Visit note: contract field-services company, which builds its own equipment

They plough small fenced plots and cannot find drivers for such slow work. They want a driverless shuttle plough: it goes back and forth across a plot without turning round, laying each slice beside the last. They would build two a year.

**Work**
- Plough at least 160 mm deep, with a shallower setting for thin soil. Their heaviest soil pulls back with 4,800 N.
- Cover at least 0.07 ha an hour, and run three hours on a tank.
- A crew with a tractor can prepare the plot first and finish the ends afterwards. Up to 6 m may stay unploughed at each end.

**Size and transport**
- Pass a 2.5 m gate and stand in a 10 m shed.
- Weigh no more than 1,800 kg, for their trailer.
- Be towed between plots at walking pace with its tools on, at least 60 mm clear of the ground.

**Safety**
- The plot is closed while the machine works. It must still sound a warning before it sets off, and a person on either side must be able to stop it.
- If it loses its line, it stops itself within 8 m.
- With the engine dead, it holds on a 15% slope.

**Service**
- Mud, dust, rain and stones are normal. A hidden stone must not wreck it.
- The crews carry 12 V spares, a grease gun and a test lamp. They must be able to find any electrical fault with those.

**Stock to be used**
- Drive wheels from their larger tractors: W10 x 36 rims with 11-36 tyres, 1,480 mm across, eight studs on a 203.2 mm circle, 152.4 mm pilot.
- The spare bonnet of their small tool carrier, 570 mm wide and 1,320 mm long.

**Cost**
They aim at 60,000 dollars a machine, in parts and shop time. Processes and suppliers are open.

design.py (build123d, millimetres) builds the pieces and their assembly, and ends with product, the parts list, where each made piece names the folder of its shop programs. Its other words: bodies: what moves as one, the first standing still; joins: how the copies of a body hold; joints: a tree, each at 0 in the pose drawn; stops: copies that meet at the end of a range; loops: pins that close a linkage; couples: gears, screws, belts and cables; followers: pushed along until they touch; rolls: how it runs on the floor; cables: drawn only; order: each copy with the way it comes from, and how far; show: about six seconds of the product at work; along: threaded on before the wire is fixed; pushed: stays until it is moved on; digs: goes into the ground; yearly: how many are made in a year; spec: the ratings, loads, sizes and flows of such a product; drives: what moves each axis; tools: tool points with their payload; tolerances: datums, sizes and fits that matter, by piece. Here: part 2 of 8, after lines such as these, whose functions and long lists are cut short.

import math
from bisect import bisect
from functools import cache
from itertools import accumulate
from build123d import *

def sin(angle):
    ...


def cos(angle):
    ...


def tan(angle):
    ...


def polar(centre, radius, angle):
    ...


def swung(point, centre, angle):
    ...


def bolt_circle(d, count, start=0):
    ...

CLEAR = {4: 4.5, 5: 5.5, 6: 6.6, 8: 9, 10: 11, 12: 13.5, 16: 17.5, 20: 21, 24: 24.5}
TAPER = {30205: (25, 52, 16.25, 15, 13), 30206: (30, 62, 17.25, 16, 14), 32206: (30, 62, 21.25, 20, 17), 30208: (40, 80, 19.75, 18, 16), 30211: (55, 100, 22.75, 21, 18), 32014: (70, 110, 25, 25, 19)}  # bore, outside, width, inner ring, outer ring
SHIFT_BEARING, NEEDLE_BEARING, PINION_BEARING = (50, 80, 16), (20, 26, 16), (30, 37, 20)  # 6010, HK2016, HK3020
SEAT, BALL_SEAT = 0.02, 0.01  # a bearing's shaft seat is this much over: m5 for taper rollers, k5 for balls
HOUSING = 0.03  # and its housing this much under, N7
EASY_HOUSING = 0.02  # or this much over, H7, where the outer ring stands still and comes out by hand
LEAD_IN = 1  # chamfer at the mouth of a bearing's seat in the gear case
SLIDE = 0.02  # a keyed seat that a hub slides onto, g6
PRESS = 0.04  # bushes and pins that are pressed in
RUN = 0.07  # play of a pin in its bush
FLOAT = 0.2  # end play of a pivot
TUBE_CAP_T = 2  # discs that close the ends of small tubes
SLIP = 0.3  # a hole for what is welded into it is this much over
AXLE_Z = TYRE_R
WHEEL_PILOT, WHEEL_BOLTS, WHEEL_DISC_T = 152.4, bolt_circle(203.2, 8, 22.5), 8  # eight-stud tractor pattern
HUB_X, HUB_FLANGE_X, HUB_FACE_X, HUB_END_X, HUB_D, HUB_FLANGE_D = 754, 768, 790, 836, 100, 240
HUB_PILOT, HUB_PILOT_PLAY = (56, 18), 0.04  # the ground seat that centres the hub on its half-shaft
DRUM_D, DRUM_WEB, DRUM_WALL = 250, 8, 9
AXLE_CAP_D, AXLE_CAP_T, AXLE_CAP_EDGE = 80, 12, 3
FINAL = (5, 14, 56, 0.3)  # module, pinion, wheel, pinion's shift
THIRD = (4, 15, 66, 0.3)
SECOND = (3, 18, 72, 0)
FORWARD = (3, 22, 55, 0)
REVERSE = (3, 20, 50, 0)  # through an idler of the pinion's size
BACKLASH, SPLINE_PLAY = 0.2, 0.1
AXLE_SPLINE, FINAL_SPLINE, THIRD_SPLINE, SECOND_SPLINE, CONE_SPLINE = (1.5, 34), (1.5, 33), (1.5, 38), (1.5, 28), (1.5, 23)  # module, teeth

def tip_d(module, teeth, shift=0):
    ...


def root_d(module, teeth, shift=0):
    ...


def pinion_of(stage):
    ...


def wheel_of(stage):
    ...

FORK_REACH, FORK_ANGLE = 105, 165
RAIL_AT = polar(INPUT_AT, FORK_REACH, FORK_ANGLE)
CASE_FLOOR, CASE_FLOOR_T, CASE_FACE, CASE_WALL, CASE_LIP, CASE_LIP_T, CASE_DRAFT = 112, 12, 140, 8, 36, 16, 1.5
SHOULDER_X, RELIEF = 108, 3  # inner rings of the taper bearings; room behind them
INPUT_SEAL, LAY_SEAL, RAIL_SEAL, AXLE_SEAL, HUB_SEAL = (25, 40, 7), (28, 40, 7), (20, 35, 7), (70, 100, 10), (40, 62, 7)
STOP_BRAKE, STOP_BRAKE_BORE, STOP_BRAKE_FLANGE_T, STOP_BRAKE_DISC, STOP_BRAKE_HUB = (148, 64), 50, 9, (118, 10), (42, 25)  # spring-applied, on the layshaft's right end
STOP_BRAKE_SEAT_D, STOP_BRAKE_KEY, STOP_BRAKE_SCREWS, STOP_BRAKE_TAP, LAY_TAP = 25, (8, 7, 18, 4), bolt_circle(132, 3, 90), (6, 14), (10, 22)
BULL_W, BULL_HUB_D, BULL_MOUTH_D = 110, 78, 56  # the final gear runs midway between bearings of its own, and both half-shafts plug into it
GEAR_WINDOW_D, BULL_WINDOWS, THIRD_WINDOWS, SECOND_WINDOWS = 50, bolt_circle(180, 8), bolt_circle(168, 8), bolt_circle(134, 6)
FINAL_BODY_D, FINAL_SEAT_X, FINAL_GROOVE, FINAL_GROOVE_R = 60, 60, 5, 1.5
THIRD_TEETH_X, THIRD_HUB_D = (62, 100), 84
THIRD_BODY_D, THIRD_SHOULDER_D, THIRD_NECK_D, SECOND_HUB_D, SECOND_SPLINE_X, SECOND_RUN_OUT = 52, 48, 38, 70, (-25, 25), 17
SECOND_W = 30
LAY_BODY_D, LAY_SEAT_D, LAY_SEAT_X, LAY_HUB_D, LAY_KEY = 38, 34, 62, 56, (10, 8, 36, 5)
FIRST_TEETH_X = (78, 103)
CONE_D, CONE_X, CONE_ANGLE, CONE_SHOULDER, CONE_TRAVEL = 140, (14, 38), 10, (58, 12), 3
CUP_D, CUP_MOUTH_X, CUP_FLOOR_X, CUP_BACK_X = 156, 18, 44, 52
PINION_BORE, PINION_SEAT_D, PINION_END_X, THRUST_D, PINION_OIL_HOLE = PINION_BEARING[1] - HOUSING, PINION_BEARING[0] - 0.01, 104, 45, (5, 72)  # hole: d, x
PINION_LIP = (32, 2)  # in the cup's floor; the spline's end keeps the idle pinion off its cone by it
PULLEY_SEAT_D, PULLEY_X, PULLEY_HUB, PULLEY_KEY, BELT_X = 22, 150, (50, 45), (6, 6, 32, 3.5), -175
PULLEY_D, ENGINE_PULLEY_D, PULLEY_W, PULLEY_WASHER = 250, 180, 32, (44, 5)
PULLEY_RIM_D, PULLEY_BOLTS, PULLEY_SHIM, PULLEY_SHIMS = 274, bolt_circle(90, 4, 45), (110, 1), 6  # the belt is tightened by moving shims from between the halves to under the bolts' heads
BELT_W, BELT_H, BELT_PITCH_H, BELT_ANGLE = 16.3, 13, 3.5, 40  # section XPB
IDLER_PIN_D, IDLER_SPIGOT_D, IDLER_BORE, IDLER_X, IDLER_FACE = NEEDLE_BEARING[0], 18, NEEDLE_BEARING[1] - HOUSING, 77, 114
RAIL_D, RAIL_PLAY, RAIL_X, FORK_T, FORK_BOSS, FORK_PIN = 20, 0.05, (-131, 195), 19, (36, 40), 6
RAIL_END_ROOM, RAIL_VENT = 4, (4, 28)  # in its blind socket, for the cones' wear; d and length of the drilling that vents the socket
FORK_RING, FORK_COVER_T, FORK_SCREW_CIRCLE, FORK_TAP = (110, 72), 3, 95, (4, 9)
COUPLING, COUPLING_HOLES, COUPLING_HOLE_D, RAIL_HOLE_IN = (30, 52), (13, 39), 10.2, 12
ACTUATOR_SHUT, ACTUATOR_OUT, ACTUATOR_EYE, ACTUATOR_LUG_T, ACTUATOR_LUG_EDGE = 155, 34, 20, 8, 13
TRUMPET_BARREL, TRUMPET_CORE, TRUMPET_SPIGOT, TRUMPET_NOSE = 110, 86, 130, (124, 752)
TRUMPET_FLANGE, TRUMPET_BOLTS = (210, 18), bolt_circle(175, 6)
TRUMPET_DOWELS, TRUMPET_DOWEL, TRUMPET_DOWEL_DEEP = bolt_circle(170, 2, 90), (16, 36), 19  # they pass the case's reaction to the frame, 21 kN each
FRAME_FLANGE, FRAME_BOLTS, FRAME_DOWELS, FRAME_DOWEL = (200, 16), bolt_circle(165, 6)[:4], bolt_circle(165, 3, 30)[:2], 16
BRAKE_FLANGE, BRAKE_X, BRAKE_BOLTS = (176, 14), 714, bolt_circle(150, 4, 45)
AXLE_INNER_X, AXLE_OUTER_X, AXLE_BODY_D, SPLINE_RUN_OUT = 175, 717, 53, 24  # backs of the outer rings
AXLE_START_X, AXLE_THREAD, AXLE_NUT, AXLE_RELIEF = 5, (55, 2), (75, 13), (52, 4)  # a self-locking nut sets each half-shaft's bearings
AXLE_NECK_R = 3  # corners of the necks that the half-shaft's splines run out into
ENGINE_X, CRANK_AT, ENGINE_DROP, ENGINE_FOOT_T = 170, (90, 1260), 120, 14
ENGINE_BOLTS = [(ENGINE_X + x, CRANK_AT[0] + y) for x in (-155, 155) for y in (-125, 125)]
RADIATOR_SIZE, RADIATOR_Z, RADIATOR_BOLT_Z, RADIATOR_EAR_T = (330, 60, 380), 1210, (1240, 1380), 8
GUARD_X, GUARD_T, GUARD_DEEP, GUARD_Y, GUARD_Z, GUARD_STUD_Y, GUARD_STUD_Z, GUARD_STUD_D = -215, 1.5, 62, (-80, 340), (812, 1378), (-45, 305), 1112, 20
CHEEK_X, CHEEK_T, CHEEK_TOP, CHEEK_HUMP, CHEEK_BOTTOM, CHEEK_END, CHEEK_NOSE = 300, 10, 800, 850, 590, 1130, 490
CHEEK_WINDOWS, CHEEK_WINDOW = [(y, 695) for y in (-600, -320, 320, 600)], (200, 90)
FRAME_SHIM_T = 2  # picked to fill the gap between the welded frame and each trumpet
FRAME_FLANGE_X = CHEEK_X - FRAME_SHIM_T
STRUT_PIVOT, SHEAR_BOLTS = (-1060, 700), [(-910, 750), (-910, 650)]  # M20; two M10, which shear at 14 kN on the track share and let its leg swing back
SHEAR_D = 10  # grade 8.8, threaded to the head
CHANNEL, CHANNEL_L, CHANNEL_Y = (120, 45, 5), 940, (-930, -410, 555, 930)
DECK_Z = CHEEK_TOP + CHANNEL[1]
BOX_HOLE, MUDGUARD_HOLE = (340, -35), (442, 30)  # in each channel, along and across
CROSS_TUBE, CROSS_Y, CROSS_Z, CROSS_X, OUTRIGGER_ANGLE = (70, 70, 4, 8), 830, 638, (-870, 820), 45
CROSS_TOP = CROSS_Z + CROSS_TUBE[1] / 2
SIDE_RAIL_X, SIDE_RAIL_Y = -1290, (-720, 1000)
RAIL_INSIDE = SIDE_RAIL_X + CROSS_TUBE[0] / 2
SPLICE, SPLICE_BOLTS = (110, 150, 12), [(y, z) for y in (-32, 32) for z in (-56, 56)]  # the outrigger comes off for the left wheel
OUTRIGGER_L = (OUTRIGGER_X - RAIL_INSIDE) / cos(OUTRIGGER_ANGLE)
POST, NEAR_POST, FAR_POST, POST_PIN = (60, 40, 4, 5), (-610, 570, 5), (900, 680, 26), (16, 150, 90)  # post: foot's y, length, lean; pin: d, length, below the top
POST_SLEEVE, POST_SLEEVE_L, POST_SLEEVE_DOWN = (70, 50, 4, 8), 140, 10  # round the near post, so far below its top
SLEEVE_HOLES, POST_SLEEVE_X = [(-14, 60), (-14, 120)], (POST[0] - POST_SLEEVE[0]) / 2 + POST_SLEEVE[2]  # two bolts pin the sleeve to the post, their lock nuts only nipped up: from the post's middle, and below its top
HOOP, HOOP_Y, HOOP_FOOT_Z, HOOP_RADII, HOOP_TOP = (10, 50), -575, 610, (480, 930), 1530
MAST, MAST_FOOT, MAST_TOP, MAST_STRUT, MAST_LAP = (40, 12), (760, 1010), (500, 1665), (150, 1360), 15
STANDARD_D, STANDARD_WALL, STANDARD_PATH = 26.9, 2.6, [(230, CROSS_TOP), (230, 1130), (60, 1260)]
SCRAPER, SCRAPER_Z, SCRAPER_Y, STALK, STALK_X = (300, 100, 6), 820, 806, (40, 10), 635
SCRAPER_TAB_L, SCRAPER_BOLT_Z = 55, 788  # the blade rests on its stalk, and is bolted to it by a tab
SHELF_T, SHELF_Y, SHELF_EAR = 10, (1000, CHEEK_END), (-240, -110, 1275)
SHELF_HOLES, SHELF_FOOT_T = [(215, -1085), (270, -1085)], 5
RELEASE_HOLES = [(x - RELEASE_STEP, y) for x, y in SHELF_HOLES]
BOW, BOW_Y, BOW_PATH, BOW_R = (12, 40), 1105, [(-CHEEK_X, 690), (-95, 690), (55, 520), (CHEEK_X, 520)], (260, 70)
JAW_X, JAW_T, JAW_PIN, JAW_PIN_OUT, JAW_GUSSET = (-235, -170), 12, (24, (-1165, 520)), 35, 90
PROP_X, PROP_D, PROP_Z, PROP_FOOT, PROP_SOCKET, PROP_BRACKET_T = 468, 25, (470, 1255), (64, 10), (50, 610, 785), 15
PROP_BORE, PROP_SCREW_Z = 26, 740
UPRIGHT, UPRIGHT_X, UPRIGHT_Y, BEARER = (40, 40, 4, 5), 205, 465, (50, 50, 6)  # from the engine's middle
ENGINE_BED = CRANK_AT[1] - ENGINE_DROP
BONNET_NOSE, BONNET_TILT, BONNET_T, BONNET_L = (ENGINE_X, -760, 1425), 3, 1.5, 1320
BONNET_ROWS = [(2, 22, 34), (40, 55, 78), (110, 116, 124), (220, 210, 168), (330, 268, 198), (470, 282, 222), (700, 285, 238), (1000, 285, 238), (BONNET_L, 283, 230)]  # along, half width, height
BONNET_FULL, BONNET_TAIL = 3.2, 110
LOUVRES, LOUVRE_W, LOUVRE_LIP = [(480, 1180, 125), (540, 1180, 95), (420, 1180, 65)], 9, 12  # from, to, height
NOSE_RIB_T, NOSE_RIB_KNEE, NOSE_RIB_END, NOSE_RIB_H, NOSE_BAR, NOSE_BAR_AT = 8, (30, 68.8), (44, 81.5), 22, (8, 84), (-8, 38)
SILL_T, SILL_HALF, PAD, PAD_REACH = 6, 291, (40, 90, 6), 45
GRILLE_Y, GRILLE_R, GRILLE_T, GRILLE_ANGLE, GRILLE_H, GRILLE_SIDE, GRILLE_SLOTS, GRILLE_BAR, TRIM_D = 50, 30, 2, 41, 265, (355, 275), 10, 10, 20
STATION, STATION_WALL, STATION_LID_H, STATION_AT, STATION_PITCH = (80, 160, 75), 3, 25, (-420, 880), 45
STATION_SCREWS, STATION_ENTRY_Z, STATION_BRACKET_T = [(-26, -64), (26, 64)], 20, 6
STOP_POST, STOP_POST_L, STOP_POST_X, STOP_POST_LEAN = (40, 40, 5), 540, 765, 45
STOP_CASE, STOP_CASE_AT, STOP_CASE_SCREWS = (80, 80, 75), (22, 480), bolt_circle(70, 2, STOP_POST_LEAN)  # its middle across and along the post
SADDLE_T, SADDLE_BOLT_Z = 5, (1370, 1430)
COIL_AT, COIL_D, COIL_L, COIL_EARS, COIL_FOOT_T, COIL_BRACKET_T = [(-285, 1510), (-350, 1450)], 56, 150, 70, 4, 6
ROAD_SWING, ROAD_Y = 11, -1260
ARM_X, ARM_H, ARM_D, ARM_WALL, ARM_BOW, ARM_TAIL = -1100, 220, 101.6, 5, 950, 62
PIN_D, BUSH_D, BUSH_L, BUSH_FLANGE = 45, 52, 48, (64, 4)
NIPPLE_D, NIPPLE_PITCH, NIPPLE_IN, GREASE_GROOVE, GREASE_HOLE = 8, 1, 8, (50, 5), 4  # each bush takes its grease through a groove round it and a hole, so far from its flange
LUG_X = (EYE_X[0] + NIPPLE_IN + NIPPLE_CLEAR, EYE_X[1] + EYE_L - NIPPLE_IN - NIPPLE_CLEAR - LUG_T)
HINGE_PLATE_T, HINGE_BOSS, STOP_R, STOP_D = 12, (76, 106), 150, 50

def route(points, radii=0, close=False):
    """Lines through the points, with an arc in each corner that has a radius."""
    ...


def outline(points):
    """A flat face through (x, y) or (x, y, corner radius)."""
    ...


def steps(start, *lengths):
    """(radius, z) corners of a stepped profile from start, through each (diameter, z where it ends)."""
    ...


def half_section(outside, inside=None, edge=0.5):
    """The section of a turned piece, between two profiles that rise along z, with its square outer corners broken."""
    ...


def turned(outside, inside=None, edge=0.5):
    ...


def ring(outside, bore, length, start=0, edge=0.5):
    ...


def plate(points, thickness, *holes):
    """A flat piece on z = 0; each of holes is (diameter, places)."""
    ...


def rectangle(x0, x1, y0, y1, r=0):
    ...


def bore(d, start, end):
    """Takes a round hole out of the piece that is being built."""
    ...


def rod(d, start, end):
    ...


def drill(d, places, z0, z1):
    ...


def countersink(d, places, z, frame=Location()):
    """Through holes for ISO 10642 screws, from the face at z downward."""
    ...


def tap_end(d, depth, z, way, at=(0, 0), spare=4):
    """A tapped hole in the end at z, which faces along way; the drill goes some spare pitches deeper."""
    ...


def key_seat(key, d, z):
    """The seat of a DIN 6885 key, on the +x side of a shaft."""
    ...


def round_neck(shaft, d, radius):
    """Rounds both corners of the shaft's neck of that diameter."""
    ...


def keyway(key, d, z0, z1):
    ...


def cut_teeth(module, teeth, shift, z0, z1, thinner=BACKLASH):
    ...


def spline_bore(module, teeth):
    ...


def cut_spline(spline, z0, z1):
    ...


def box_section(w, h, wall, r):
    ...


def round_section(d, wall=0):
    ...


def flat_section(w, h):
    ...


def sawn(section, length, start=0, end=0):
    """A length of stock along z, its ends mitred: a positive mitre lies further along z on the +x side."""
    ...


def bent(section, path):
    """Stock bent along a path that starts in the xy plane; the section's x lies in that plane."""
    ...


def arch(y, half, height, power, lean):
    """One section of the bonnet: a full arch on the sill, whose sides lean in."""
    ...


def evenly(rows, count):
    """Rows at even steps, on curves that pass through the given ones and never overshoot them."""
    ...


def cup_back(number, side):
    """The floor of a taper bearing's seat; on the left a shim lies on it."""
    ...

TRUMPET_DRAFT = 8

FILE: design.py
def trumpet_faces():
    """The turned faces, each as inner and outer radius, z, and the way it looks."""
    core, barrel, spigot, nose = TRUMPET_CORE / 2, TRUMPET_BARREL / 2, (TRUMPET_SPIGOT - 0.06) / 2, TRUMPET_NOSE[0] / 2
    return [(core, spigot, CASE_FLOOR, -1), (spigot, TRUMPET_FLANGE[0] / 2, CASE_FACE, -1), (barrel + 12, TRUMPET_FLANGE[0] / 2, CASE_FACE + TRUMPET_FLANGE[1], 1),
            (barrel, FRAME_FLANGE[0] / 2, FRAME_FLANGE_X, 1), (nose, BRAKE_FLANGE[0] / 2, BRAKE_X, 1), (core, nose, TRUMPET_NOSE[1], 1)]


def trumpet_outside(stock=0):
    """The axle housing's outline; with stock, as cast, where the turned faces have draft."""
    barrel, faces = TRUMPET_BARREL / 2, []
    for k, (inner, outer, z, way) in enumerate(trumpet_faces()):
        inner, outer = inner + stock * (k in (1, 4)), outer + stock * (k in (0, 1, 2, 5))
        faces.append([(inner, z + way * (stock + bool(stock) * (outer - inner) * tan(TRUMPET_DRAFT))), (outer, z + way * stock)][::-way])
    back = lambda d, z: [(barrel, z - (d / 2 - barrel - 6) * tan(TRUMPET_DRAFT) - 6), (barrel + 6, z - (d / 2 - barrel - 6) * tan(TRUMPET_DRAFT)), (d / 2, z)]
    root = CASE_FACE + TRUMPET_FLANGE[1]
    return [*faces[0], *faces[1], *faces[2], (barrel + 12, root + 10), (barrel, root + 40), *back(FRAME_FLANGE[0], FRAME_FLANGE_X - FRAME_FLANGE[1]), *faces[3],
            *back(BRAKE_FLANGE[0], BRAKE_X - BRAKE_FLANGE[1]), *faces[4], *faces[5]]


TRUMPET_SEATS = [(TAPER[32014][1] + EASY_HOUSING, cup_back(32014, -1)), (TAPER[30211][1] - HOUSING, AXLE_INNER_X)]  # at the case's end: the final gear's bearing with its shim, then the half-shaft's


@cache
def make_trumpet():
    with BuildPart() as trumpet:
        revolve(half_section(trumpet_outside()[1:-1], steps(CASE_FLOOR, *TRUMPET_SEATS, (TRUMPET_CORE, AXLE_OUTER_X), (TRUMPET_SEATS[1][0], TRUMPET_NOSE[1])), 0), Axis.Z)
        add(Solid.make_cone(TRUMPET_SEATS[0][0] / 2 + LEAD_IN, TRUMPET_SEATS[0][0] / 2, LEAD_IN, Plane((0, 0, CASE_FLOOR))), mode=Mode.SUBTRACT)
        drill(CLEAR[12], TRUMPET_BOLTS, CASE_FACE, CASE_FACE + TRUMPET_FLANGE[1])
        drill(TRUMPET_DOWEL[0], TRUMPET_DOWELS, CASE_FACE, CASE_FACE + TRUMPET_FLANGE[1])
        drill(12, FRAME_BOLTS, FRAME_FLANGE_X - FRAME_FLANGE[1] - 6, FRAME_FLANGE_X)
        drill(FRAME_DOWEL, FRAME_DOWELS, FRAME_FLANGE_X - FRAME_FLANGE[1] - 6, FRAME_FLANGE_X)
        drill(10, BRAKE_BOLTS, BRAKE_X - BRAKE_FLANGE[1] - 6, BRAKE_X)
    return trumpet.part


AXLE_SPLINES = [(FINAL_SPLINE, AXLE_START_X, BULL_W / 2), (AXLE_SPLINE, HUB_X + HUB_PILOT[1] + SPLINE_RUN_OUT, HUB_END_X - 2)]
AXLE_RING_X = (AXLE_INNER_X - TAPER[30211][2], AXLE_OUTER_X + TAPER[30211][2])
AXLE_THREAD_X = (math.floor(AXLE_RING_X[0]) - 2 - AXLE_NUT[1], math.floor(AXLE_RING_X[0]) - 2)
AXLE_TAP = (16, 32)


@cache
def make_half_shaft():
    """Inboard of its bearings it carries only torque."""
    neck, seat = lambda spline: root_d(*spline) - 0.5, TAPER[30211][0] + SEAT
    (inner, a0, a1), (outer, b0, b1) = AXLE_SPLINES
    with BuildPart() as shaft:
        revolve(half_section(steps(a0, (tip_d(*inner), a1), (neck(inner), AXLE_THREAD_X[0]), (AXLE_THREAD[0], AXLE_THREAD_X[1]), (AXLE_RELIEF[0], AXLE_THREAD_X[1] + AXLE_RELIEF[1]),
                                   (seat, AXLE_INNER_X + 5), (AXLE_BODY_D, AXLE_OUTER_X - 5), (seat, AXLE_RING_X[1]), (AXLE_SEAL[0], HUB_X),
                                   (HUB_PILOT[0] - HUB_PILOT_PLAY, HUB_X + HUB_PILOT[1]), (neck(outer), b0), (tip_d(*outer), b1))), Axis.Z)
        for spline, z0, z1 in AXLE_SPLINES:
            round_neck(shaft, neck(spline), AXLE_NECK_R)
            cut_teeth(*spline, 0, z0 - AXLE_NECK_R, z1 + AXLE_NECK_R, SPLINE_PLAY)
        tap_end(*AXLE_TAP, b1, 1)
    return shaft.part


@cache
def make_final_wheel():
    (d, end), face = journal(32014), BULL_W / 2
    with BuildPart() as wheel:
        revolve(half_section(steps(-end, (d, -SHOULDER_X), (BULL_HUB_D, -face), (tip_d(*wheel_of(FINAL)), face), (BULL_HUB_D, SHOULDER_X), (d, end)),
                             steps(-end, (BULL_MOUTH_D, -face), (spline_bore(*FINAL_SPLINE), face), (BULL_MOUTH_D, end))), Axis.Z)
        cut_teeth(*wheel_of(FINAL), -face, face)
        cut_spline(FINAL_SPLINE, -face, face)
        drill(GEAR_WINDOW_D, BULL_WINDOWS, -face, face)
    return wheel.part


def journal(number):
    """The seat of a taper bearing's inner ring: diameter, and where the shaft ends."""
    return TAPER[number][0] + SEAT, SHOULDER_X + TAPER[number][3] + 1


FINAL_TEETH_X = (-BULL_W / 2 - 2, BULL_W / 2 + 2)
FINAL_SPLINE_X = (FINAL_SEAT_X + FINAL_GROOVE, SHOULDER_X)


@cache
def make_final_shaft():
    (d, end), (tail_d, tail_end), neck = journal(30208), journal(32206), math.floor(root_d(*THIRD_SPLINE))
    with BuildPart() as shaft:
        revolve(half_section(steps(-tail_end, (tail_d, -SHOULDER_X), (FINAL_BODY_D, FINAL_TEETH_X[0]), (tip_d(*pinion_of(FINAL)), FINAL_TEETH_X[1]), (FINAL_BODY_D, FINAL_SEAT_X),
                                   (neck, FINAL_SPLINE_X[0]), (tip_d(*THIRD_SPLINE), SHOULDER_X), (d, end))), Axis.Z)
        round_neck(shaft, neck, FINAL_GROOVE_R)
        cut_teeth(*pinion_of(FINAL), *FINAL_TEETH_X)
        cut_teeth(*THIRD_SPLINE, 0, FINAL_SPLINE_X[0] - FINAL_GROOVE_R, SHOULDER_X, SPLINE_PLAY)
    return shaft.part


def keyed_wheel(stage, teeth_x, hub_d, hub_x, seat_d, key):
    with BuildPart() as wheel:
        revolve(half_section(steps(hub_x[0], (hub_d, teeth_x[0]), (tip_d(*wheel_of(stage)), teeth_x[1]), (hub_d, hub_x[1])), steps(hub_x[0], (seat_d, hub_x[1]))), Axis.Z)
        cut_teeth(*wheel_of(stage), *teeth_x)
        keyway(key, seat_d, *hub_x)
    return wheel.part


@cache
def make_third_wheel():
    """The chamfer of its bore clears the round corner of the shaft's groove."""
    with BuildPart() as wheel:
        revolve(half_section(steps(FINAL_SEAT_X, (THIRD_HUB_D, THIRD_TEETH_X[0]), (tip_d(*wheel_of(THIRD)), THIRD_TEETH_X[1]), (THIRD_HUB_D, SHOULDER_X)), steps(FINAL_SEAT_X, (spline_bore(*THIRD_SPLINE), SHOULDER_X)), 0), Axis.Z)
        chamfer(wheel.edges().group_by(Axis.Z)[0].sort_by(SortBy.RADIUS)[0], FINAL_GROOVE_R)
        cut_teeth(*wheel_of(THIRD), *THIRD_TEETH_X)
        cut_spline(THIRD_SPLINE, FINAL_SEAT_X, SHOULDER_X)
        drill(GEAR_WINDOW_D, THIRD_WINDOWS, *THIRD_TEETH_X)
    return wheel.part


THIRD_PINION_X = (THIRD_TEETH_X[0] - 2, THIRD_TEETH_X[1] + 2)
SECOND_HUB_X = (SECOND_SPLINE_X[0], SECOND_SPLINE_X[1] + SECOND_RUN_OUT)


@cache
def make_third_shaft():
    d, end = journal(30206)
    with BuildPart() as shaft:
        revolve(half_section(steps(-end, (d, -SHOULDER_X), (THIRD_NECK_D, SECOND_SPLINE_X[0]), (tip_d(*SECOND_SPLINE), SECOND_SPLINE_X[1]), (THIRD_NECK_D, SECOND_HUB_X[1]),
                                   (THIRD_BODY_D, THIRD_PINION_X[0]), (tip_d(*pinion_of(THIRD)), THIRD_PINION_X[1]), (THIRD_SHOULDER_D, SHOULDER_X), (d, end))), Axis.Z)
        cut_teeth(*pinion_of(THIRD), *THIRD_PINION_X)
        cut_teeth(*SECOND_SPLINE, 0, *SECOND_SPLINE_X, SPLINE_PLAY)
    return shaft.part


@cache
def make_second_wheel():
    (start, end), face = SECOND_HUB_X, SECOND_W / 2
    with BuildPart() as wheel:
        revolve(half_section(steps(start, (SECOND_HUB_D, -face), (tip_d(*wheel_of(SECOND)), face), (SECOND_HUB_D, end)), steps(start, (spline_bore(*SECOND_SPLINE), end))), Axis.Z)
        cut_teeth(*wheel_of(SECOND), -face, face)
        cut_spline(SECOND_SPLINE, start, end)
        drill(GEAR_WINDOW_D, SECOND_WINDOWS, -face, face)
    return wheel.part


@cache
def make_shaft_spacer():
    return ring(THIRD_SHOULDER_D, THIRD_NECK_D + 0.3, SHOULDER_X + SECOND_HUB_X[0])


LAY_KEY_X = (LAY_SEAT_X + SHOULDER_X) / 2
LAY_TEETH_X = (-SECOND_W / 2 - 2, SECOND_W / 2 + 2)
STOP_BRAKE_HUB_X = CASE_FACE + STOP_BRAKE_FLANGE_T
LAY_END_X = STOP_BRAKE_HUB_X + STOP_BRAKE_HUB[1] - 1
STOP_BRAKE_KEY_X = (STOP_BRAKE_HUB_X + LAY_END_X) / 2


@cache
def make_layshaft():
    d, end = journal(30206)
    with BuildPart() as shaft:
        revolve(half_section(steps(-end, (d, -SHOULDER_X), (LAY_SEAT_D, -LAY_SEAT_X), (LAY_BODY_D, LAY_TEETH_X[0]), (tip_d(*pinion_of(SECOND)), LAY_TEETH_X[1]), (LAY_BODY_D, LAY_SEAT_X), (LAY_SEAT_D, SHOULDER_X), (d, end),
                                   (LAY_SEAL[0], STOP_BRAKE_HUB_X), (STOP_BRAKE_SEAT_D - SLIDE, LAY_END_X))), Axis.Z)
        cut_teeth(*pinion_of(SECOND), *LAY_TEETH_X)
        for side in (-1, 1):
            key_seat(LAY_KEY, LAY_SEAT_D, side * LAY_KEY_X)
        key_seat(STOP_BRAKE_KEY, STOP_BRAKE_SEAT_D, STOP_BRAKE_KEY_X)
        tap_end(*LAY_TAP, LAY_END_X, 1)
    return shaft.part


@cache
def make_forward_wheel():
    return keyed_wheel(FORWARD, FIRST_TEETH_X, LAY_HUB_D, (LAY_SEAT_X, SHOULDER_X), LAY_SEAT_D, LAY_KEY)


@cache
def make_reverse_wheel():
    return keyed_wheel(REVERSE, FIRST_TEETH_X, LAY_HUB_D, (LAY_SEAT_X, SHOULDER_X), LAY_SEAT_D, LAY_KEY)


INPUT_END_X, INPUT_TAP = (-PULLEY_X - PULLEY_HUB[1] + 2, journal(30205)[1]), (8, 18)
PULLEY_KEY_X = -PULLEY_X - PULLEY_HUB[1] / 2 + 1
INPUT_SPLINE_X, THRUST_X = CUP_FLOOR_X - FLOAT, PINION_END_X + FLOAT


@cache
def make_input_shaft():
    d, _ = journal(30205)
    with BuildPart() as shaft:
        revolve(half_section(steps(INPUT_END_X[0], (PULLEY_SEAT_D - SLIDE, -PULLEY_X), (d, -THRUST_X), (PINION_SEAT_D, -INPUT_SPLINE_X), (tip_d(*CONE_SPLINE), INPUT_SPLINE_X), (PINION_SEAT_D, THRUST_X), (d, INPUT_END_X[1]))), Axis.Z)
        cut_teeth(*CONE_SPLINE, 0, -INPUT_SPLINE_X, INPUT_SPLINE_X, SPLINE_PLAY)
        key_seat(PULLEY_KEY, PULLEY_SEAT_D, PULLEY_KEY_X)
        tap_end(*INPUT_TAP, INPUT_END_X[0], -1)
    return shaft.part


def cone_r(x):
    return CONE_D / 2 - (x - CONE_X[0]) * tan(CONE_ANGLE)


@cache
def make_clutch_cone():
    """Two of them, pressed back to back into the fork's bearing, slide on the input shaft and grip the forward or the reverse pinion's cup."""
    spigot = steps(FLOAT, (SHIFT_BEARING[0] + BALL_SEAT, SHIFT_BEARING[2] / 2), CONE_SHOULDER, (CONE_D, CONE_X[0]))
    with BuildPart() as cone:
        revolve(half_section([*spigot, (cone_r(CONE_X[1]), CONE_X[1])], steps(FLOAT, (spline_bore(*CONE_SPLINE), CONE_X[1]))), Axis.Z)
        cut_spline(CONE_SPLINE, 0, CONE_X[1])
    return cone.part


PINION_TEETH_X = (FIRST_TEETH_X[0] - 1, PINION_END_X)
CUP_FACE = [(cone_r(x - CONE_TRAVEL) + 0.01, x) for x in (CUP_MOUTH_X, CUP_FLOOR_X)]


def cup_pinion(stage):
    with BuildPart() as pinion:
        outside = steps(CUP_MOUTH_X, (CUP_D, CUP_BACK_X), (math.floor(root_d(*pinion_of(stage))) - 1, PINION_TEETH_X[0]), (tip_d(*pinion_of(stage)), PINION_END_X))
        revolve(half_section(outside, [*CUP_FACE, *steps(CUP_FLOOR_X, (PINION_LIP[0], CUP_FLOOR_X + PINION_LIP[1]), (PINION_BORE, PINION_END_X))]), Axis.Z)
        cut_teeth(*pinion_of(stage), *PINION_TEETH_X)
        bore(PINION_OIL_HOLE[0], *((way * CUP_D / 2, 0, PINION_OIL_HOLE[1]) for way in (-1, 1)))
    return pinion.part


@cache
def make_forward_pinion():
    return cup_pinion(FORWARD)


@cache
def make_reverse_pinion():
    return cup_pinion(REVERSE)


@cache
def make_thrust_washer():
    return ring(THRUST_D, TAPER[30205][0] + 0.1, SHOULDER_X - THRUST_X)


IDLER_L = IDLER_FACE - IDLER_X - FLOAT


@cache
def make_idler():
    with BuildPart() as idler:
        revolve(half_section(steps(0, (tip_d(*pinion_of(REVERSE)), PINION_END_X - IDLER_X), (IDLER_PIN_D + 20, IDLER_L)), steps(0, (IDLER_BORE, IDLER_L))), Axis.Z)
        cut_teeth(*pinion_of(REVERSE), 0, PINION_END_X - IDLER_X)
    return idler.part


@cache
def make_idler_pin():
    return turned(steps(IDLER_X - FLOAT - 5, (IDLER_PIN_D + 12, IDLER_X - FLOAT), (IDLER_PIN_D, IDLER_FACE), (IDLER_SPIGOT_D + PRESS, CASE_FACE)))


FORK_PIN_Z, FORK_SEAT_Z = (FORK_T + FORK_BOSS[1]) / 2, FORK_T - SHIFT_BEARING[2]
FORK_SCREWS = bolt_circle(FORK_SCREW_CIRCLE, 6, 30)


@cache
def make_shift_fork():
    """A ring round the cones' bearing, on an arm from the rail."""
    boss, ring_r, centre = FORK_BOSS[0] / 2, FORK_RING[0] / 2, (FORK_REACH, 0)
    leave = 90 + math.degrees(math.asin((ring_r - boss) / FORK_REACH))
    with BuildPart() as fork:
        with BuildSketch():
            with BuildLine():
                ThreePointArc(*(polar((0, 0), boss, a) for a in (leave, 180, -leave)))
                Line(polar((0, 0), boss, -leave), polar(centre, ring_r, -leave))
                ThreePointArc(*(polar(centre, ring_r, a) for a in (-leave, 0, leave)))
                Line(polar(centre, ring_r, leave), polar((0, 0), boss, leave))
            make_face()
        extrude(amount=FORK_T, dir=(0, 0, 1))
        rod(FORK_BOSS[0], (0, 0, 0), (0, 0, FORK_BOSS[1]))
        drill(RAIL_D, [(0, 0)], 0, FORK_BOSS[1])
        drill(FORK_RING[1], [centre], 0, FORK_T)
        drill(SHIFT_BEARING[1] + EASY_HOUSING, [centre], FORK_SEAT_Z, FORK_T)
        for x, y in FORK_SCREWS:
            tap_end(*FORK_TAP, FORK_T, 1, (FORK_REACH + x, y), 2)
        bore(FORK_PIN, (0, -30, FORK_PIN_Z), (0, 30, FORK_PIN_Z))
    return fork.part


@cache
def make_fork_cover():
    with BuildPart() as cover:
        add(ring(*FORK_RING, FORK_COVER_T, edge=0))
        countersink(FORK_TAP[0], FORK_SCREWS, FORK_COVER_T)
    return cover.part


FORK_X = -CONE_TRAVEL - SHIFT_BEARING[2] / 2 - FORK_SEAT_Z
COUPLING_X = RAIL_X[1] - RAIL_HOLE_IN - COUPLING_HOLES[0]
ACTUATOR_X = COUPLING_X + COUPLING_HOLES[1] + ACTUATOR_SHUT + ACTUATOR_OUT


@cache
def make_shift_rail():
    with BuildPart() as rail:
        add(ring(RAIL_D - RAIL_PLAY, 0, RAIL_X[1] - RAIL_X[0], RAIL_X[0], 1))
        bore(FORK_PIN, *((*polar((0, 0), r, FORK_ANGLE + 90), FORK_X + FORK_PIN_Z) for r in (-20, 20)))
        bore(COUPLING_HOLE_D, (-20, 0, RAIL_X[1] - RAIL_HOLE_IN), (20, 0, RAIL_X[1] - RAIL_HOLE_IN))
        bore(RAIL_VENT[0], (0, 0, RAIL_X[0]), (0, 0, RAIL_X[0] + RAIL_VENT[1]))
        bore(RAIL_VENT[0], *((0, y, RAIL_X[0] + RAIL_VENT[1]) for y in (-20, 20)))
    return rail.part


@cache
def make_shift_coupling():
    with BuildPart() as coupling:
        add(ring(COUPLING[0], RAIL_D + 0.1, COUPLING[1]))
        for z in COUPLING_HOLES:
            bore(COUPLING_HOLE_D, (-20, 0, z), (20, 0, z))
    return coupling.part


def belt_groove(pitch_d, z):
    """(radius, z) corners of the groove for an XPB belt."""
    top, deep = pitch_d / 2 + BELT_PITCH_H, BELT_H + 4.5
    foot = BELT_W / 2 - deep * tan(BELT_ANGLE / 2)
    return [(top, z - BELT_W / 2), (top - deep, z - foot), (top - deep, z + foot), (top, z + BELT_W / 2)]


PULLEY_MIDDLE, PULLEY_GAP = -BELT_X - PULLEY_X, PULLEY_SHIMS * PULLEY_SHIM[1]
PULLEY_HALF_T = (PULLEY_W - PULLEY_GAP) / 2
FLANK_FOOT_R = PULLEY_D / 2 + BELT_PITCH_H - (BELT_W - PULLEY_GAP) / 2 / tan(BELT_ANGLE / 2)


def pulley_half(back):
    """(radius, z) corners from the rim of the half's back, at z = back, to the foot of its flank."""
    face = back + PULLEY_HALF_T
    return [(PULLEY_RIM_D / 2, back), (PULLEY_RIM_D / 2, face - (PULLEY_RIM_D / 2 - FLANK_FOOT_R) * tan(BELT_ANGLE / 2)), (FLANK_FOOT_R, face)]


@cache
def make_pulley():
    back = PULLEY_MIDDLE - PULLEY_W / 2
    with BuildPart() as pulley:
        revolve(half_section([*steps(0, (PULLEY_HUB[0], back)), *pulley_half(back), *steps(back + PULLEY_HALF_T, (PULLEY_HUB[0] - RUN, PULLEY_HUB[1]))], steps(0, (PULLEY_SEAT_D, PULLEY_HUB[1]))), Axis.Z)
        keyway(PULLEY_KEY, PULLEY_SEAT_D, 0, PULLEY_HUB[1])
        drill(8, PULLEY_BOLTS, back, back + PULLEY_HALF_T)
    return pulley.part


@cache
def make_pulley_cheek():
    with BuildPart() as cheek:
        revolve(half_section(pulley_half(0), steps(0, (PULLEY_HUB[0], PULLEY_HALF_T))), Axis.Z)
        drill(CLEAR[8], PULLEY_BOLTS, 0, PULLEY_HALF_T)
    return cheek.part


@cache
def make_pulley_shim():
    with BuildPart() as shim:
        add(ring(PULLEY_SHIM[0], PULLEY_HUB[0] + SLIP, PULLEY_SHIM[1], edge=0))
        drill(CLEAR[8], PULLEY_BOLTS, 0, PULLEY_SHIM[1])
    return shim.part


@cache
def make_pulley_washer():
    return ring(PULLEY_WASHER[0], CLEAR[8], PULLEY_WASHER[1])


@cache
def make_drive_hub():
    """Adapts the half-shaft's spline to the larger tractor's wheel."""
    with BuildPart() as hub:
        pilot_end = HUB_FACE_X + DRUM_WEB + WHEEL_DISC_T + 2
        revolve(half_section(steps(HUB_X, (HUB_D, HUB_FLANGE_X), (HUB_FLANGE_D, HUB_FACE_X), (WHEEL_PILOT - 0.2, pilot_end), (HUB_D, HUB_END_X)),
                             steps(HUB_X, (HUB_PILOT[0], HUB_X + HUB_PILOT[1] + 2), (spline_bore(*AXLE_SPLINE), HUB_END_X)), 1), Axis.Z)
        cut_spline(AXLE_SPLINE, HUB_X, HUB_END_X)
        drill(16, WHEEL_BOLTS, HUB_FLANGE_X, HUB_FACE_X)
    return hub.part


@cache
def make_axle_cap():
    """Its face is flat up to the hole, for the bolt's head."""
    with BuildPart() as cap:
        revolve(half_section(steps(0, (AXLE_CAP_D, AXLE_CAP_T)), edge=AXLE_CAP_EDGE), Axis.Z)
        drill(CLEAR[16], [(0, 0)], 0, AXLE_CAP_T)
    return cap.part

# ================================================================ frame
@cache
def make_cheek():
    """Both cheeks are cut alike; on the right, the pivots' holes take plug welds into the plough beams."""
    half = [(160, CHEEK_HUMP, 30), (240, CHEEK_TOP, 30), (CHEEK_END, CHEEK_TOP), (CHEEK_END, CHEEK_NOSE, 10), (CHEEK_END - 70, CHEEK_NOSE, 20), (CHEEK_END - 170, CHEEK_BOTTOM, 40)]
    with BuildPart() as cheek:
        with BuildSketch():
            add(outline([*half, *((-p[0], *p[1:]) for p in half[::-1])]))
            with Locations((0, AXLE_Z - 100)):
                SlotCenterToCenter(200, TRUMPET_BARREL + 4, 90, mode=Mode.SUBTRACT)
            with Locations((-CROSS_Y, CROSS_Z), (CROSS_Y, CROSS_Z)):
                RectangleRounded(CROSS_TUBE[0] + SLIP, CROSS_TUBE[1] + SLIP, CROSS_TUBE[3], mode=Mode.SUBTRACT)
            with Locations(*CHEEK_WINDOWS):
                SlotOverall(*CHEEK_WINDOW, mode=Mode.SUBTRACT)
        extrude(amount=CHEEK_T)
        drill(CLEAR[12], [(y, AXLE_Z + z) for y, z in FRAME_BOLTS], 0, CHEEK_T)
        drill(FRAME_DOWEL, [(y, AXLE_Z + z) for y, z in FRAME_DOWELS], 0, CHEEK_T)
        for d, places in ((20, [STRUT_PIVOT]), (SHEAR_D, [swung(p, STRUT_PIVOT, angle) for p in SHEAR_BOLTS for angle in (0, ROAD_SWING)])):
            drill(CLEAR[d], [(side * y, z) for y, z in places for side in (1, -1)], 0, CHEEK_T)
    return cheek.part


@cache
def make_frame_shim():
    """A horseshoe that drops in between trumpet and cheek."""
    with BuildPart() as shim:
        with BuildSketch():
            Circle(FRAME_FLANGE[0] / 2)
            with Locations((0, -100)):
                SlotCenterToCenter(200, TRUMPET_BARREL + 4, 90, mode=Mode.SUBTRACT)
        extrude(amount=FRAME_SHIM_T)
        drill(CLEAR[12], FRAME_BOLTS, 0, FRAME_SHIM_T)
        drill(CLEAR[FRAME_DOWEL], FRAME_DOWELS, 0, FRAME_SHIM_T)
    return shim.part


@cache
def make_channel():
    w, h, wall = CHANNEL
    with BuildPart() as channel:
        add(sawn(outline([(-w / 2, 0), (w / 2, 0), (w / 2, h), (w / 2 - wall, h), (w / 2 - wall, wall), (wall - w / 2, wall), (wall - w / 2, h), (-w / 2, h)]), CHANNEL_L))
        for across, along in (BOX_HOLE, MUDGUARD_HOLE):
            for side in (-1, 1):
                bore(CLEAR[10], (along, 0, CHANNEL_L / 2 + side * across), (along, wall, CHANNEL_L / 2 + side * across))
    return channel.part


@cache
def make_cross_tube():
    return sawn(box_section(*CROSS_TUBE), CROSS_X[1] - CROSS_X[0])


@cache
def make_outrigger():
    return sawn(box_section(*CROSS_TUBE), OUTRIGGER_L, OUTRIGGER_ANGLE, OUTRIGGER_ANGLE)


@cache
def make_splice_plate():
    return plate(rectangle(-SPLICE[0] / 2, SPLICE[0] / 2, -SPLICE[1] / 2, SPLICE[1] / 2, 10), SPLICE[2], (CLEAR[12], SPLICE_BOLTS), (20, [(0, 0)]))


@cache
def make_side_rail():
    return sawn(box_section(*CROSS_TUBE), SIDE_RAIL_Y[1] - SIDE_RAIL_Y[0])


@cache
def make_near_post():
    with BuildPart() as post:
        add(sawn(box_section(*POST), NEAR_POST[1], NEAR_POST[2]))
        bore(POST_PIN[0] + SLIP, (-40, 0, NEAR_POST[1] - POST_PIN[2]), (40, 0, NEAR_POST[1] - POST_PIN[2]))
        for x, down in SLEEVE_HOLES:
            bore(CLEAR[10], *((x, y, NEAR_POST[1] - down) for y in (-40, 40)))
    return post.part


@cache
def make_post_sleeve():
    with BuildPart() as sleeve:
        add(sawn(box_section(*POST_SLEEVE), POST_SLEEVE_L))
        bore(POST_PIN[0] + SLIP, *((x, 0, POST_SLEEVE_L + POST_SLEEVE_DOWN - POST_PIN[2]) for x in (-40, 40)))
        for x, down in SLEEVE_HOLES:
            bore(CLEAR[10], *((x - POST_SLEEVE_X, y, POST_SLEEVE_L + POST_SLEEVE_DOWN - down) for y in (-40, 40)))
    return sleeve.part


@cache
def make_station_bracket():
    return plate([(-STATION[0] / 2, CROSS_TOP - STATION_AT[1]), (STATION[0] / 2, CROSS_TOP - STATION_AT[1]), (STATION[0] / 2, STATION[1] / 2, 8), (-STATION[0] / 2, STATION[1] / 2, 8)], STATION_BRACKET_T, (5, STATION_SCREWS))


@cache
def make_stop_post():
    (w, h, wall), (x, z) = STOP_POST, STOP_CASE_AT
    with BuildPart() as post:
        add(sawn(outline([(0, 0), (w, 0), (w, wall), (wall, wall), (wall, h), (0, h)]), STOP_POST_L, -STOP_POST_LEAN))
        for way in (-1, 1):
            bore(5, *((x, y, z + way * math.hypot(*STOP_CASE_SCREWS[0])) for y in (0, wall)))
    return post.part


@cache
def make_far_post():
    with BuildPart() as post:
        add(sawn(box_section(POST[1], POST[0], *POST[2:]), FAR_POST[1], FAR_POST[2]))
        bore(POST_PIN[0] + SLIP, (0, -40, FAR_POST[1] - POST_PIN[2]), (0, 40, FAR_POST[1] - POST_PIN[2]))
    return post.part


@cache
def make_post_pin():
    return sawn(round_section(POST_PIN[0]), POST_PIN[1])


def hoop_path():
    near, far = HOOP_RADII
    crown = HOOP_Y + near
    return route([(HOOP_Y, HOOP_FOOT_Z), (HOOP_Y, HOOP_TOP), (crown + 20 + far * tan(40), HOOP_TOP), polar((crown + 20 + far * tan(40), HOOP_TOP), (HOOP_TOP - HOOP_FOOT_Z) / sin(80), -80)], [0, near, far, 0])


@cache
def make_hoop():
    return bent(flat_section(*HOOP), hoop_path())


MAST_L = math.dist(MAST_FOOT, MAST_TOP)
MAST_JOINT = tuple(a + 0.76 * (b - a) for a, b in zip(MAST_FOOT, MAST_TOP))
MAST_STRUT_L = round(math.dist(MAST_JOINT, MAST_STRUT)) + MAST_LAP
WIRE_HOLE_D, WIRE_HOLE_IN = 8, 35


def wire_bar(length):
    with BuildPart() as bar:
        add(sawn(flat_section(*MAST), length))
        bore(WIRE_HOLE_D, (0, -10, length - WIRE_HOLE_IN), (0, 10, length - WIRE_HOLE_IN))
    return bar.part


@cache
def make_mast():
    return wire_bar(MAST_L)


@cache
def make_mast_strut():
    return wire_bar(MAST_STRUT_L)


def standard_path():
    return route(STANDARD_PATH, 80)


@cache
def make_cable_standard():
    return bent(round_section(STANDARD_D, STANDARD_WALL), standard_path())


@cache
def make_standard_cap():
    return ring(STANDARD_D - STANDARD_WALL, 0, TUBE_CAP_T, edge=0)


@cache
def make_scraper():
    return plate(rectangle(-SCRAPER[0] / 2, SCRAPER[0] / 2, -SCRAPER[1] / 2, SCRAPER[1] / 2, 5), SCRAPER[2])


def scraper_bar(length):
    with BuildPart() as bar:
        add(sawn(flat_section(*STALK), length))
        bore(CLEAR[10], *((0, way * STALK[1], length - SCRAPER_Z + SCRAPER_BOLT_Z) for way in (-1, 1)))
    return bar.part


@cache
def make_scraper_stalk():
    return scraper_bar(SCRAPER_Z - CROSS_TOP)


@cache
def make_scraper_tab():
    return scraper_bar(SCRAPER_TAB_L)


@cache
def make_shelf():
    left, right, tip = SHELF_EAR
    near, far = SHELF_Y
    return plate([(-CHEEK_X, -near), (CHEEK_X, -near), (CHEEK_X, -far), (right + 60, -far, 30), (right, -tip, 15), (left, -tip, 15), (left, -far, 20), (-CHEEK_X, -far)], SHELF_T, (10, SHELF_HOLES + RELEASE_HOLES))


def bow_path():
    return route(BOW_PATH, [0, *BOW_R, 0])


@cache
def make_nose_bow():
    return bent(flat_section(*BOW), bow_path())


@cache
def make_tow_jaw():
    """Its head runs out under the shelf's ear, which carries the brace."""
    front, top, (y, z) = -BOW_Y - BOW[1] / 2, CHEEK_TOP - SHELF_T, JAW_PIN[1]
    return plate([(front, top), (5 - SHELF_EAR[2], top), (5 - SHELF_EAR[2], top - 15, 5), (y - 35, top - JAW_GUSSET, 30), (y - 35, z - 30, 25), (front, z - 30, 20)], JAW_T, (JAW_PIN[0] + SLIP, [(y, z)]))


@cache
def make_tow_pin():
    return sawn(round_section(JAW_PIN[0]), JAW_X[1] - JAW_X[0] + JAW_T + 2 * JAW_PIN_OUT)


@cache
def make_prop_bracket():
    return plate([(PROP_X - 110, DECK_Z - 4), (PROP_X + 20, DECK_Z - 4, 5), (PROP_X + 20, PROP_SOCKET[1] + 10, 5), (PROP_X - 20, PROP_SOCKET[1] + 10, 5), (PROP_X - 110, CHEEK_TOP)], PROP_BRACKET_T)


@cache
def make_prop_socket():
    with BuildPart() as socket:
        add(ring(PROP_SOCKET[0], PROP_BORE, PROP_SOCKET[2] - PROP_SOCKET[1], edge=1))
        bore(10, (0, 0, PROP_SCREW_Z - PROP_SOCKET[1]), (40, 0, PROP_SCREW_Z - PROP_SOCKET[1]))
    return socket.part


PROP_L, PROP_STUD = PROP_Z[1] - PROP_Z[0] - PROP_FOOT[1], (10, 18)


@cache
def make_prop():
    return turned(steps(0, (PROP_D, PROP_L), (PROP_STUD[0], PROP_L + PROP_STUD[1])), edge=1)


@cache
def make_prop_foot():
    return ring(PROP_FOOT[0], 0, PROP_FOOT[1], edge=0)


def under_sill(y):
    """The height of the pads' underside at y."""
    return BONNET_NOSE[2] + (y - BONNET_NOSE[1]) * tan(BONNET_TILT) - (SILL_T + PAD[2]) / cos(BONNET_TILT)


@cache
def make_front_upright():
    with BuildPart() as upright:
        add(sawn(box_section(*UPRIGHT), under_sill(CRANK_AT[0] - UPRIGHT_Y) - DECK_Z, 0, BONNET_TILT))
        for z in RADIATOR_BOLT_Z:
            bore(CLEAR[8], (-30, 0, z - DECK_Z), (30, 0, z - DECK_Z))
    return upright.part


@cache
def make_rear_upright():
    with BuildPart() as upright:
        add(sawn(box_section(*UPRIGHT), under_sill(CRANK_AT[0] + UPRIGHT_Y) - DECK_Z, 0, BONNET_TILT))
        for z in SADDLE_BOLT_Z:
            bore(CLEAR[8], (0, -30, z - DECK_Z), (0, 30, z - DECK_Z))
    return upright.part


@cache
def make_sill_pad():
    return plate(rectangle(-PAD[0] / 2, PAD[0] / 2, -UPRIGHT[0] / 2 - 5, PAD[1] - UPRIGHT[0] / 2 - 5, 3), PAD[2], (CLEAR[6], [(0, PAD_REACH)]))


BEARER_L, BEARER_X = 2 * UPRIGHT_Y + UPRIGHT[0], UPRIGHT_X - UPRIGHT[0] / 2


@cache
def make_bearer():
    w, h, wall = BEARER
    with BuildPart() as bearer:
        add(sawn(outline([(0, 0), (w, 0), (w, wall), (wall, wall), (wall, h), (0, h)]), BEARER_L))
        for x, y in ENGINE_BOLTS[2:]:
            bore(CLEAR[12], *((BEARER_X + ENGINE_X - x, v, BEARER_L / 2 + y - CRANK_AT[0]) for v in (0, wall)))
    return bearer.part


@cache
def make_guard_bearer():
    """The left bearer also carries the belt guard."""
    with BuildPart() as bearer:
        add(make_bearer())
        for y in GUARD_STUD_Y:
            bore(CLEAR[8], *((v, ENGINE_BED - GUARD_STUD_Z, BEARER_L / 2 + y - CRANK_AT[0]) for v in (0, BEARER[2])))
    return bearer.part


@cache
def make_actuator_lug():
    cheek, bearer, z = CHEEK_X + CHEEK_T, ENGINE_X + BEARER_X, AXLE_Z + RAIL_AT[1]
    return plate([(cheek, CHEEK_HUMP - 45), (ACTUATOR_X + 30, CHEEK_HUMP + 20, 40), (ACTUATOR_X + 30, ENGINE_BED - 5, 10), (bearer, ENGINE_BED - 5), (bearer, ENGINE_BED - BEARER[1]),
                  (ACTUATOR_X - ACTUATOR_LUG_EDGE, z + 75, 10), (ACTUATOR_X - ACTUATOR_LUG_EDGE, z - 72, 30), (cheek, CHEEK_HUMP)], ACTUATOR_LUG_T, (COUPLING_HOLE_D, [(ACTUATOR_X, z)]))


@cache
def make_coil_bracket():
    edge = ENGINE_X - UPRIGHT_X + UPRIGHT[0] / 2
    return plate([(edge, 1230), (edge, 1340), (-150, 1340, 20), (-240, 1570, 20), (-320, 1570, 20), (-390, 1500, 20), (-390, 1330, 40), (-200, 1230, 40)], COIL_BRACKET_T,
                 (6, [(x, z + side * COIL_EARS / 2) for x, z in COIL_AT for side in (-1, 1)]))


@cache
def make_hinge_plate():
    foot = CROSS_Z - AXLE_Z - 25
    return plate([(-120, foot, 8), (120, foot, 8), (120, foot + 70, 20), (45, STOP_R + 50, 30), (-45, STOP_R + 50, 30), (-120, foot + 70, 20)], HINGE_PLATE_T, (HINGE_BOSS[0] + SLIP, [(0, 0)]), (STOP_D + SLIP, [(0, STOP_R)]))


def greased_boss(outside, bore_d, length, start, *nipples):
    """A boss for bushes, bored after welding, and tapped on +x for a grease nipple at each of these heights."""
    with BuildPart() as boss:
        add(ring(outside, bore_d, length, start, 1))
        for z in nipples:
            bore(NIPPLE_D, (0, 0, z), (outside, 0, z))
    return boss.part


@cache
def make_hinge_boss():
    return greased_boss(HINGE_BOSS[0], BUSH_D, HINGE_BOSS[1], 0, HINGE_BOSS[1] / 2)


STOP_BAR_X = (RAIL_INSIDE - CROSS_TUBE[0] - HINGE_PLATE_T - 8, ARM_X - LUG_X[1] + 8)


@cache
def make_stop_bar():
    return sawn(round_section(STOP_D), round(STOP_BAR_X[1] - STOP_BAR_X[0]))


# ================================================================ covers
def bonnet_body(wall=0, skirt=0):
    """The bonnet's outer skin as a solid on the sill; with wall, the room inside it; with skirt, it runs on under the sill."""
    _, half, height = BONNET_ROWS[-1]
    tail = [(BONNET_L - BONNET_TAIL * (1 - sin(a)), half - BONNET_TAIL * (1 - cos(a)), height - BONNET_TAIL * (1 - cos(a))) for a in (0, 20, 40, 60, 80)]
    grid = [arch(*row, BONNET_FULL, tan(2)) for row in evenly([*BONNET_ROWS[:-1], *tail], 44)]
    sections = []
    for k, row in enumerate(grid):
        before, after, end = grid[max(k - 1, 0)], grid[min(k + 1, len(grid) - 1)], (k == 0) - (k == len(grid) - 1)
        points = []
        for i, p in enumerate(row):
            round_way = row[min(i + 1, len(row) - 1)] - row[max(i - 1, 0)]
            inward = round_way.cross(after[i] - before[i]).normalized()
            flat = Vector(inward.X, 0, inward.Z if 0 < i < len(row) - 1 else 0)
            points.append(p + (flat * ((1 - inward.Y * end) / flat.dot(inward)) + Vector(0, end, 0)) * wall)
        down = Vector(0, 0, -skirt)
        skin = Edge.make_spline(points, parameters=list(range(len(points))))
        sides_and_top = [skin.trim(points[a], points[b]) for a, b in ((0, 3), (3, -4), (-4, -1))]
        sections.append(Wire([*sides_and_top, *Wire.make_polygon([points[-1], *([points[-1] + down, points[0] + down] if skirt else []), points[0]], close=False).edges()]))
    nose, middle, tail = (Solid.make_loft(sections[first:last + 1]) for first, last in ((0, 15), (15, 35), (35, 43)))
    return nose.fuse(middle, tail)


def louvre(start, end, height):
    low, high = height - LOUVRE_W / 2, height + LOUVRE_W / 2
    return [(start, height), (start + LOUVRE_W, low), (end - LOUVRE_W, low), (end, height), (end - LOUVRE_W, high), (start + LOUVRE_W, high)]


def louvre_lip(start, end, height):
    """The lip that is pressed out along a louvre's upper edge, in plan."""
    z = height + LOUVRE_W / 2
    skin = [(half - z * tan(2)) * (1 - (z / high) ** BONNET_FULL) ** (1 / BONNET_FULL) for _, half, high in BONNET_ROWS[5:7]]
    ramp = 5 * LOUVRE_LIP
    side = [(skin[0] - LOUVRE_LIP, start), (skin[0] + LOUVRE_LIP, start + ramp, ramp), (skin[1] + LOUVRE_LIP, BONNET_ROWS[6][0]), (skin[1] + LOUVRE_LIP, end - ramp / 2, ramp / 2), (skin[1] - LOUVRE_LIP, end)]
    return Pos(0, 0, z) * outline([*side, *((-x, *rest) for x, *rest in side[::-1])])


@cache
def make_bonnet():
    with BuildPart() as bonnet:
        add(bonnet_body())
        extrude([louvre_lip(*size) for size in LOUVRES], BONNET_T, dir=(0, 0, 1))
        add(bonnet_body(BONNET_T, BONNET_T), mode=Mode.SUBTRACT)
        with BuildSketch(Plane.YZ):
            add([outline(louvre(*size)) for size in LOUVRES])
        extrude(amount=SILL_HALF + 10, both=True, mode=Mode.SUBTRACT)
    return bonnet.part


@cache
def make_nose_rib():
    """Stands against the bonnet's blunt tip, and runs up its middle."""
    (tip, _, height), (y, z) = BONNET_ROWS[0], NOSE_RIB_END
    return plate([(tip, 0), (tip, height), (*NOSE_RIB_KNEE, 60), (y, z), (y - 8, z + 16, 5), (tip - NOSE_RIB_H, height + 22, 40), (tip - NOSE_RIB_H, 0, 8)], NOSE_RIB_T, (NOSE_BAR[0] + SLIP, [NOSE_BAR_AT]))


@cache
def make_nose_bar():
    return sawn(round_section(NOSE_BAR[0]), NOSE_BAR[1])


PAD_Y = [(CRANK_AT[0] + side * UPRIGHT_Y - BONNET_NOSE[1]) / cos(BONNET_TILT) - (SILL_T + PAD[2]) * tan(BONNET_TILT) for side in (-1, 1)]
SILL_BOLTS = [(x, y + way * PAD_REACH) for y, way in zip(PAD_Y, (1, -1)) for x in (-UPRIGHT_X, UPRIGHT_X)]


@cache
def make_sill():
    """The flat frame under the bonnet's rim."""
    nose = GRILLE_R + GRILLE_T + TRIM_D + 2
    apex = GRILLE_Y - nose / sin(GRILLE_ANGLE)
    outer = [(SILL_HALF, apex + SILL_HALF / tan(GRILLE_ANGLE), 150), (SILL_HALF, BONNET_L + 5, 90)]
    inner = [(185, 290, 10), (185, PAD_Y[0] + 75, 10), (240, PAD_Y[0] + 130, 20), (240, PAD_Y[1] - 130, 20), (185, PAD_Y[1] - 75, 10), (185, BONNET_L - 45, 20)]
    both = lambda half, tip: [tip, *half, *((-x, *rest) for x, *rest in half[::-1])]
    with BuildPart() as sill:
        with BuildSketch():
            add(outline(both(outer, (0, apex, nose))))
            add(outline(both(inner, (0, 70, 20))), mode=Mode.SUBTRACT)
        extrude(amount=SILL_T)
        drill(6, SILL_BOLTS, 0, SILL_T)
    return sill.part
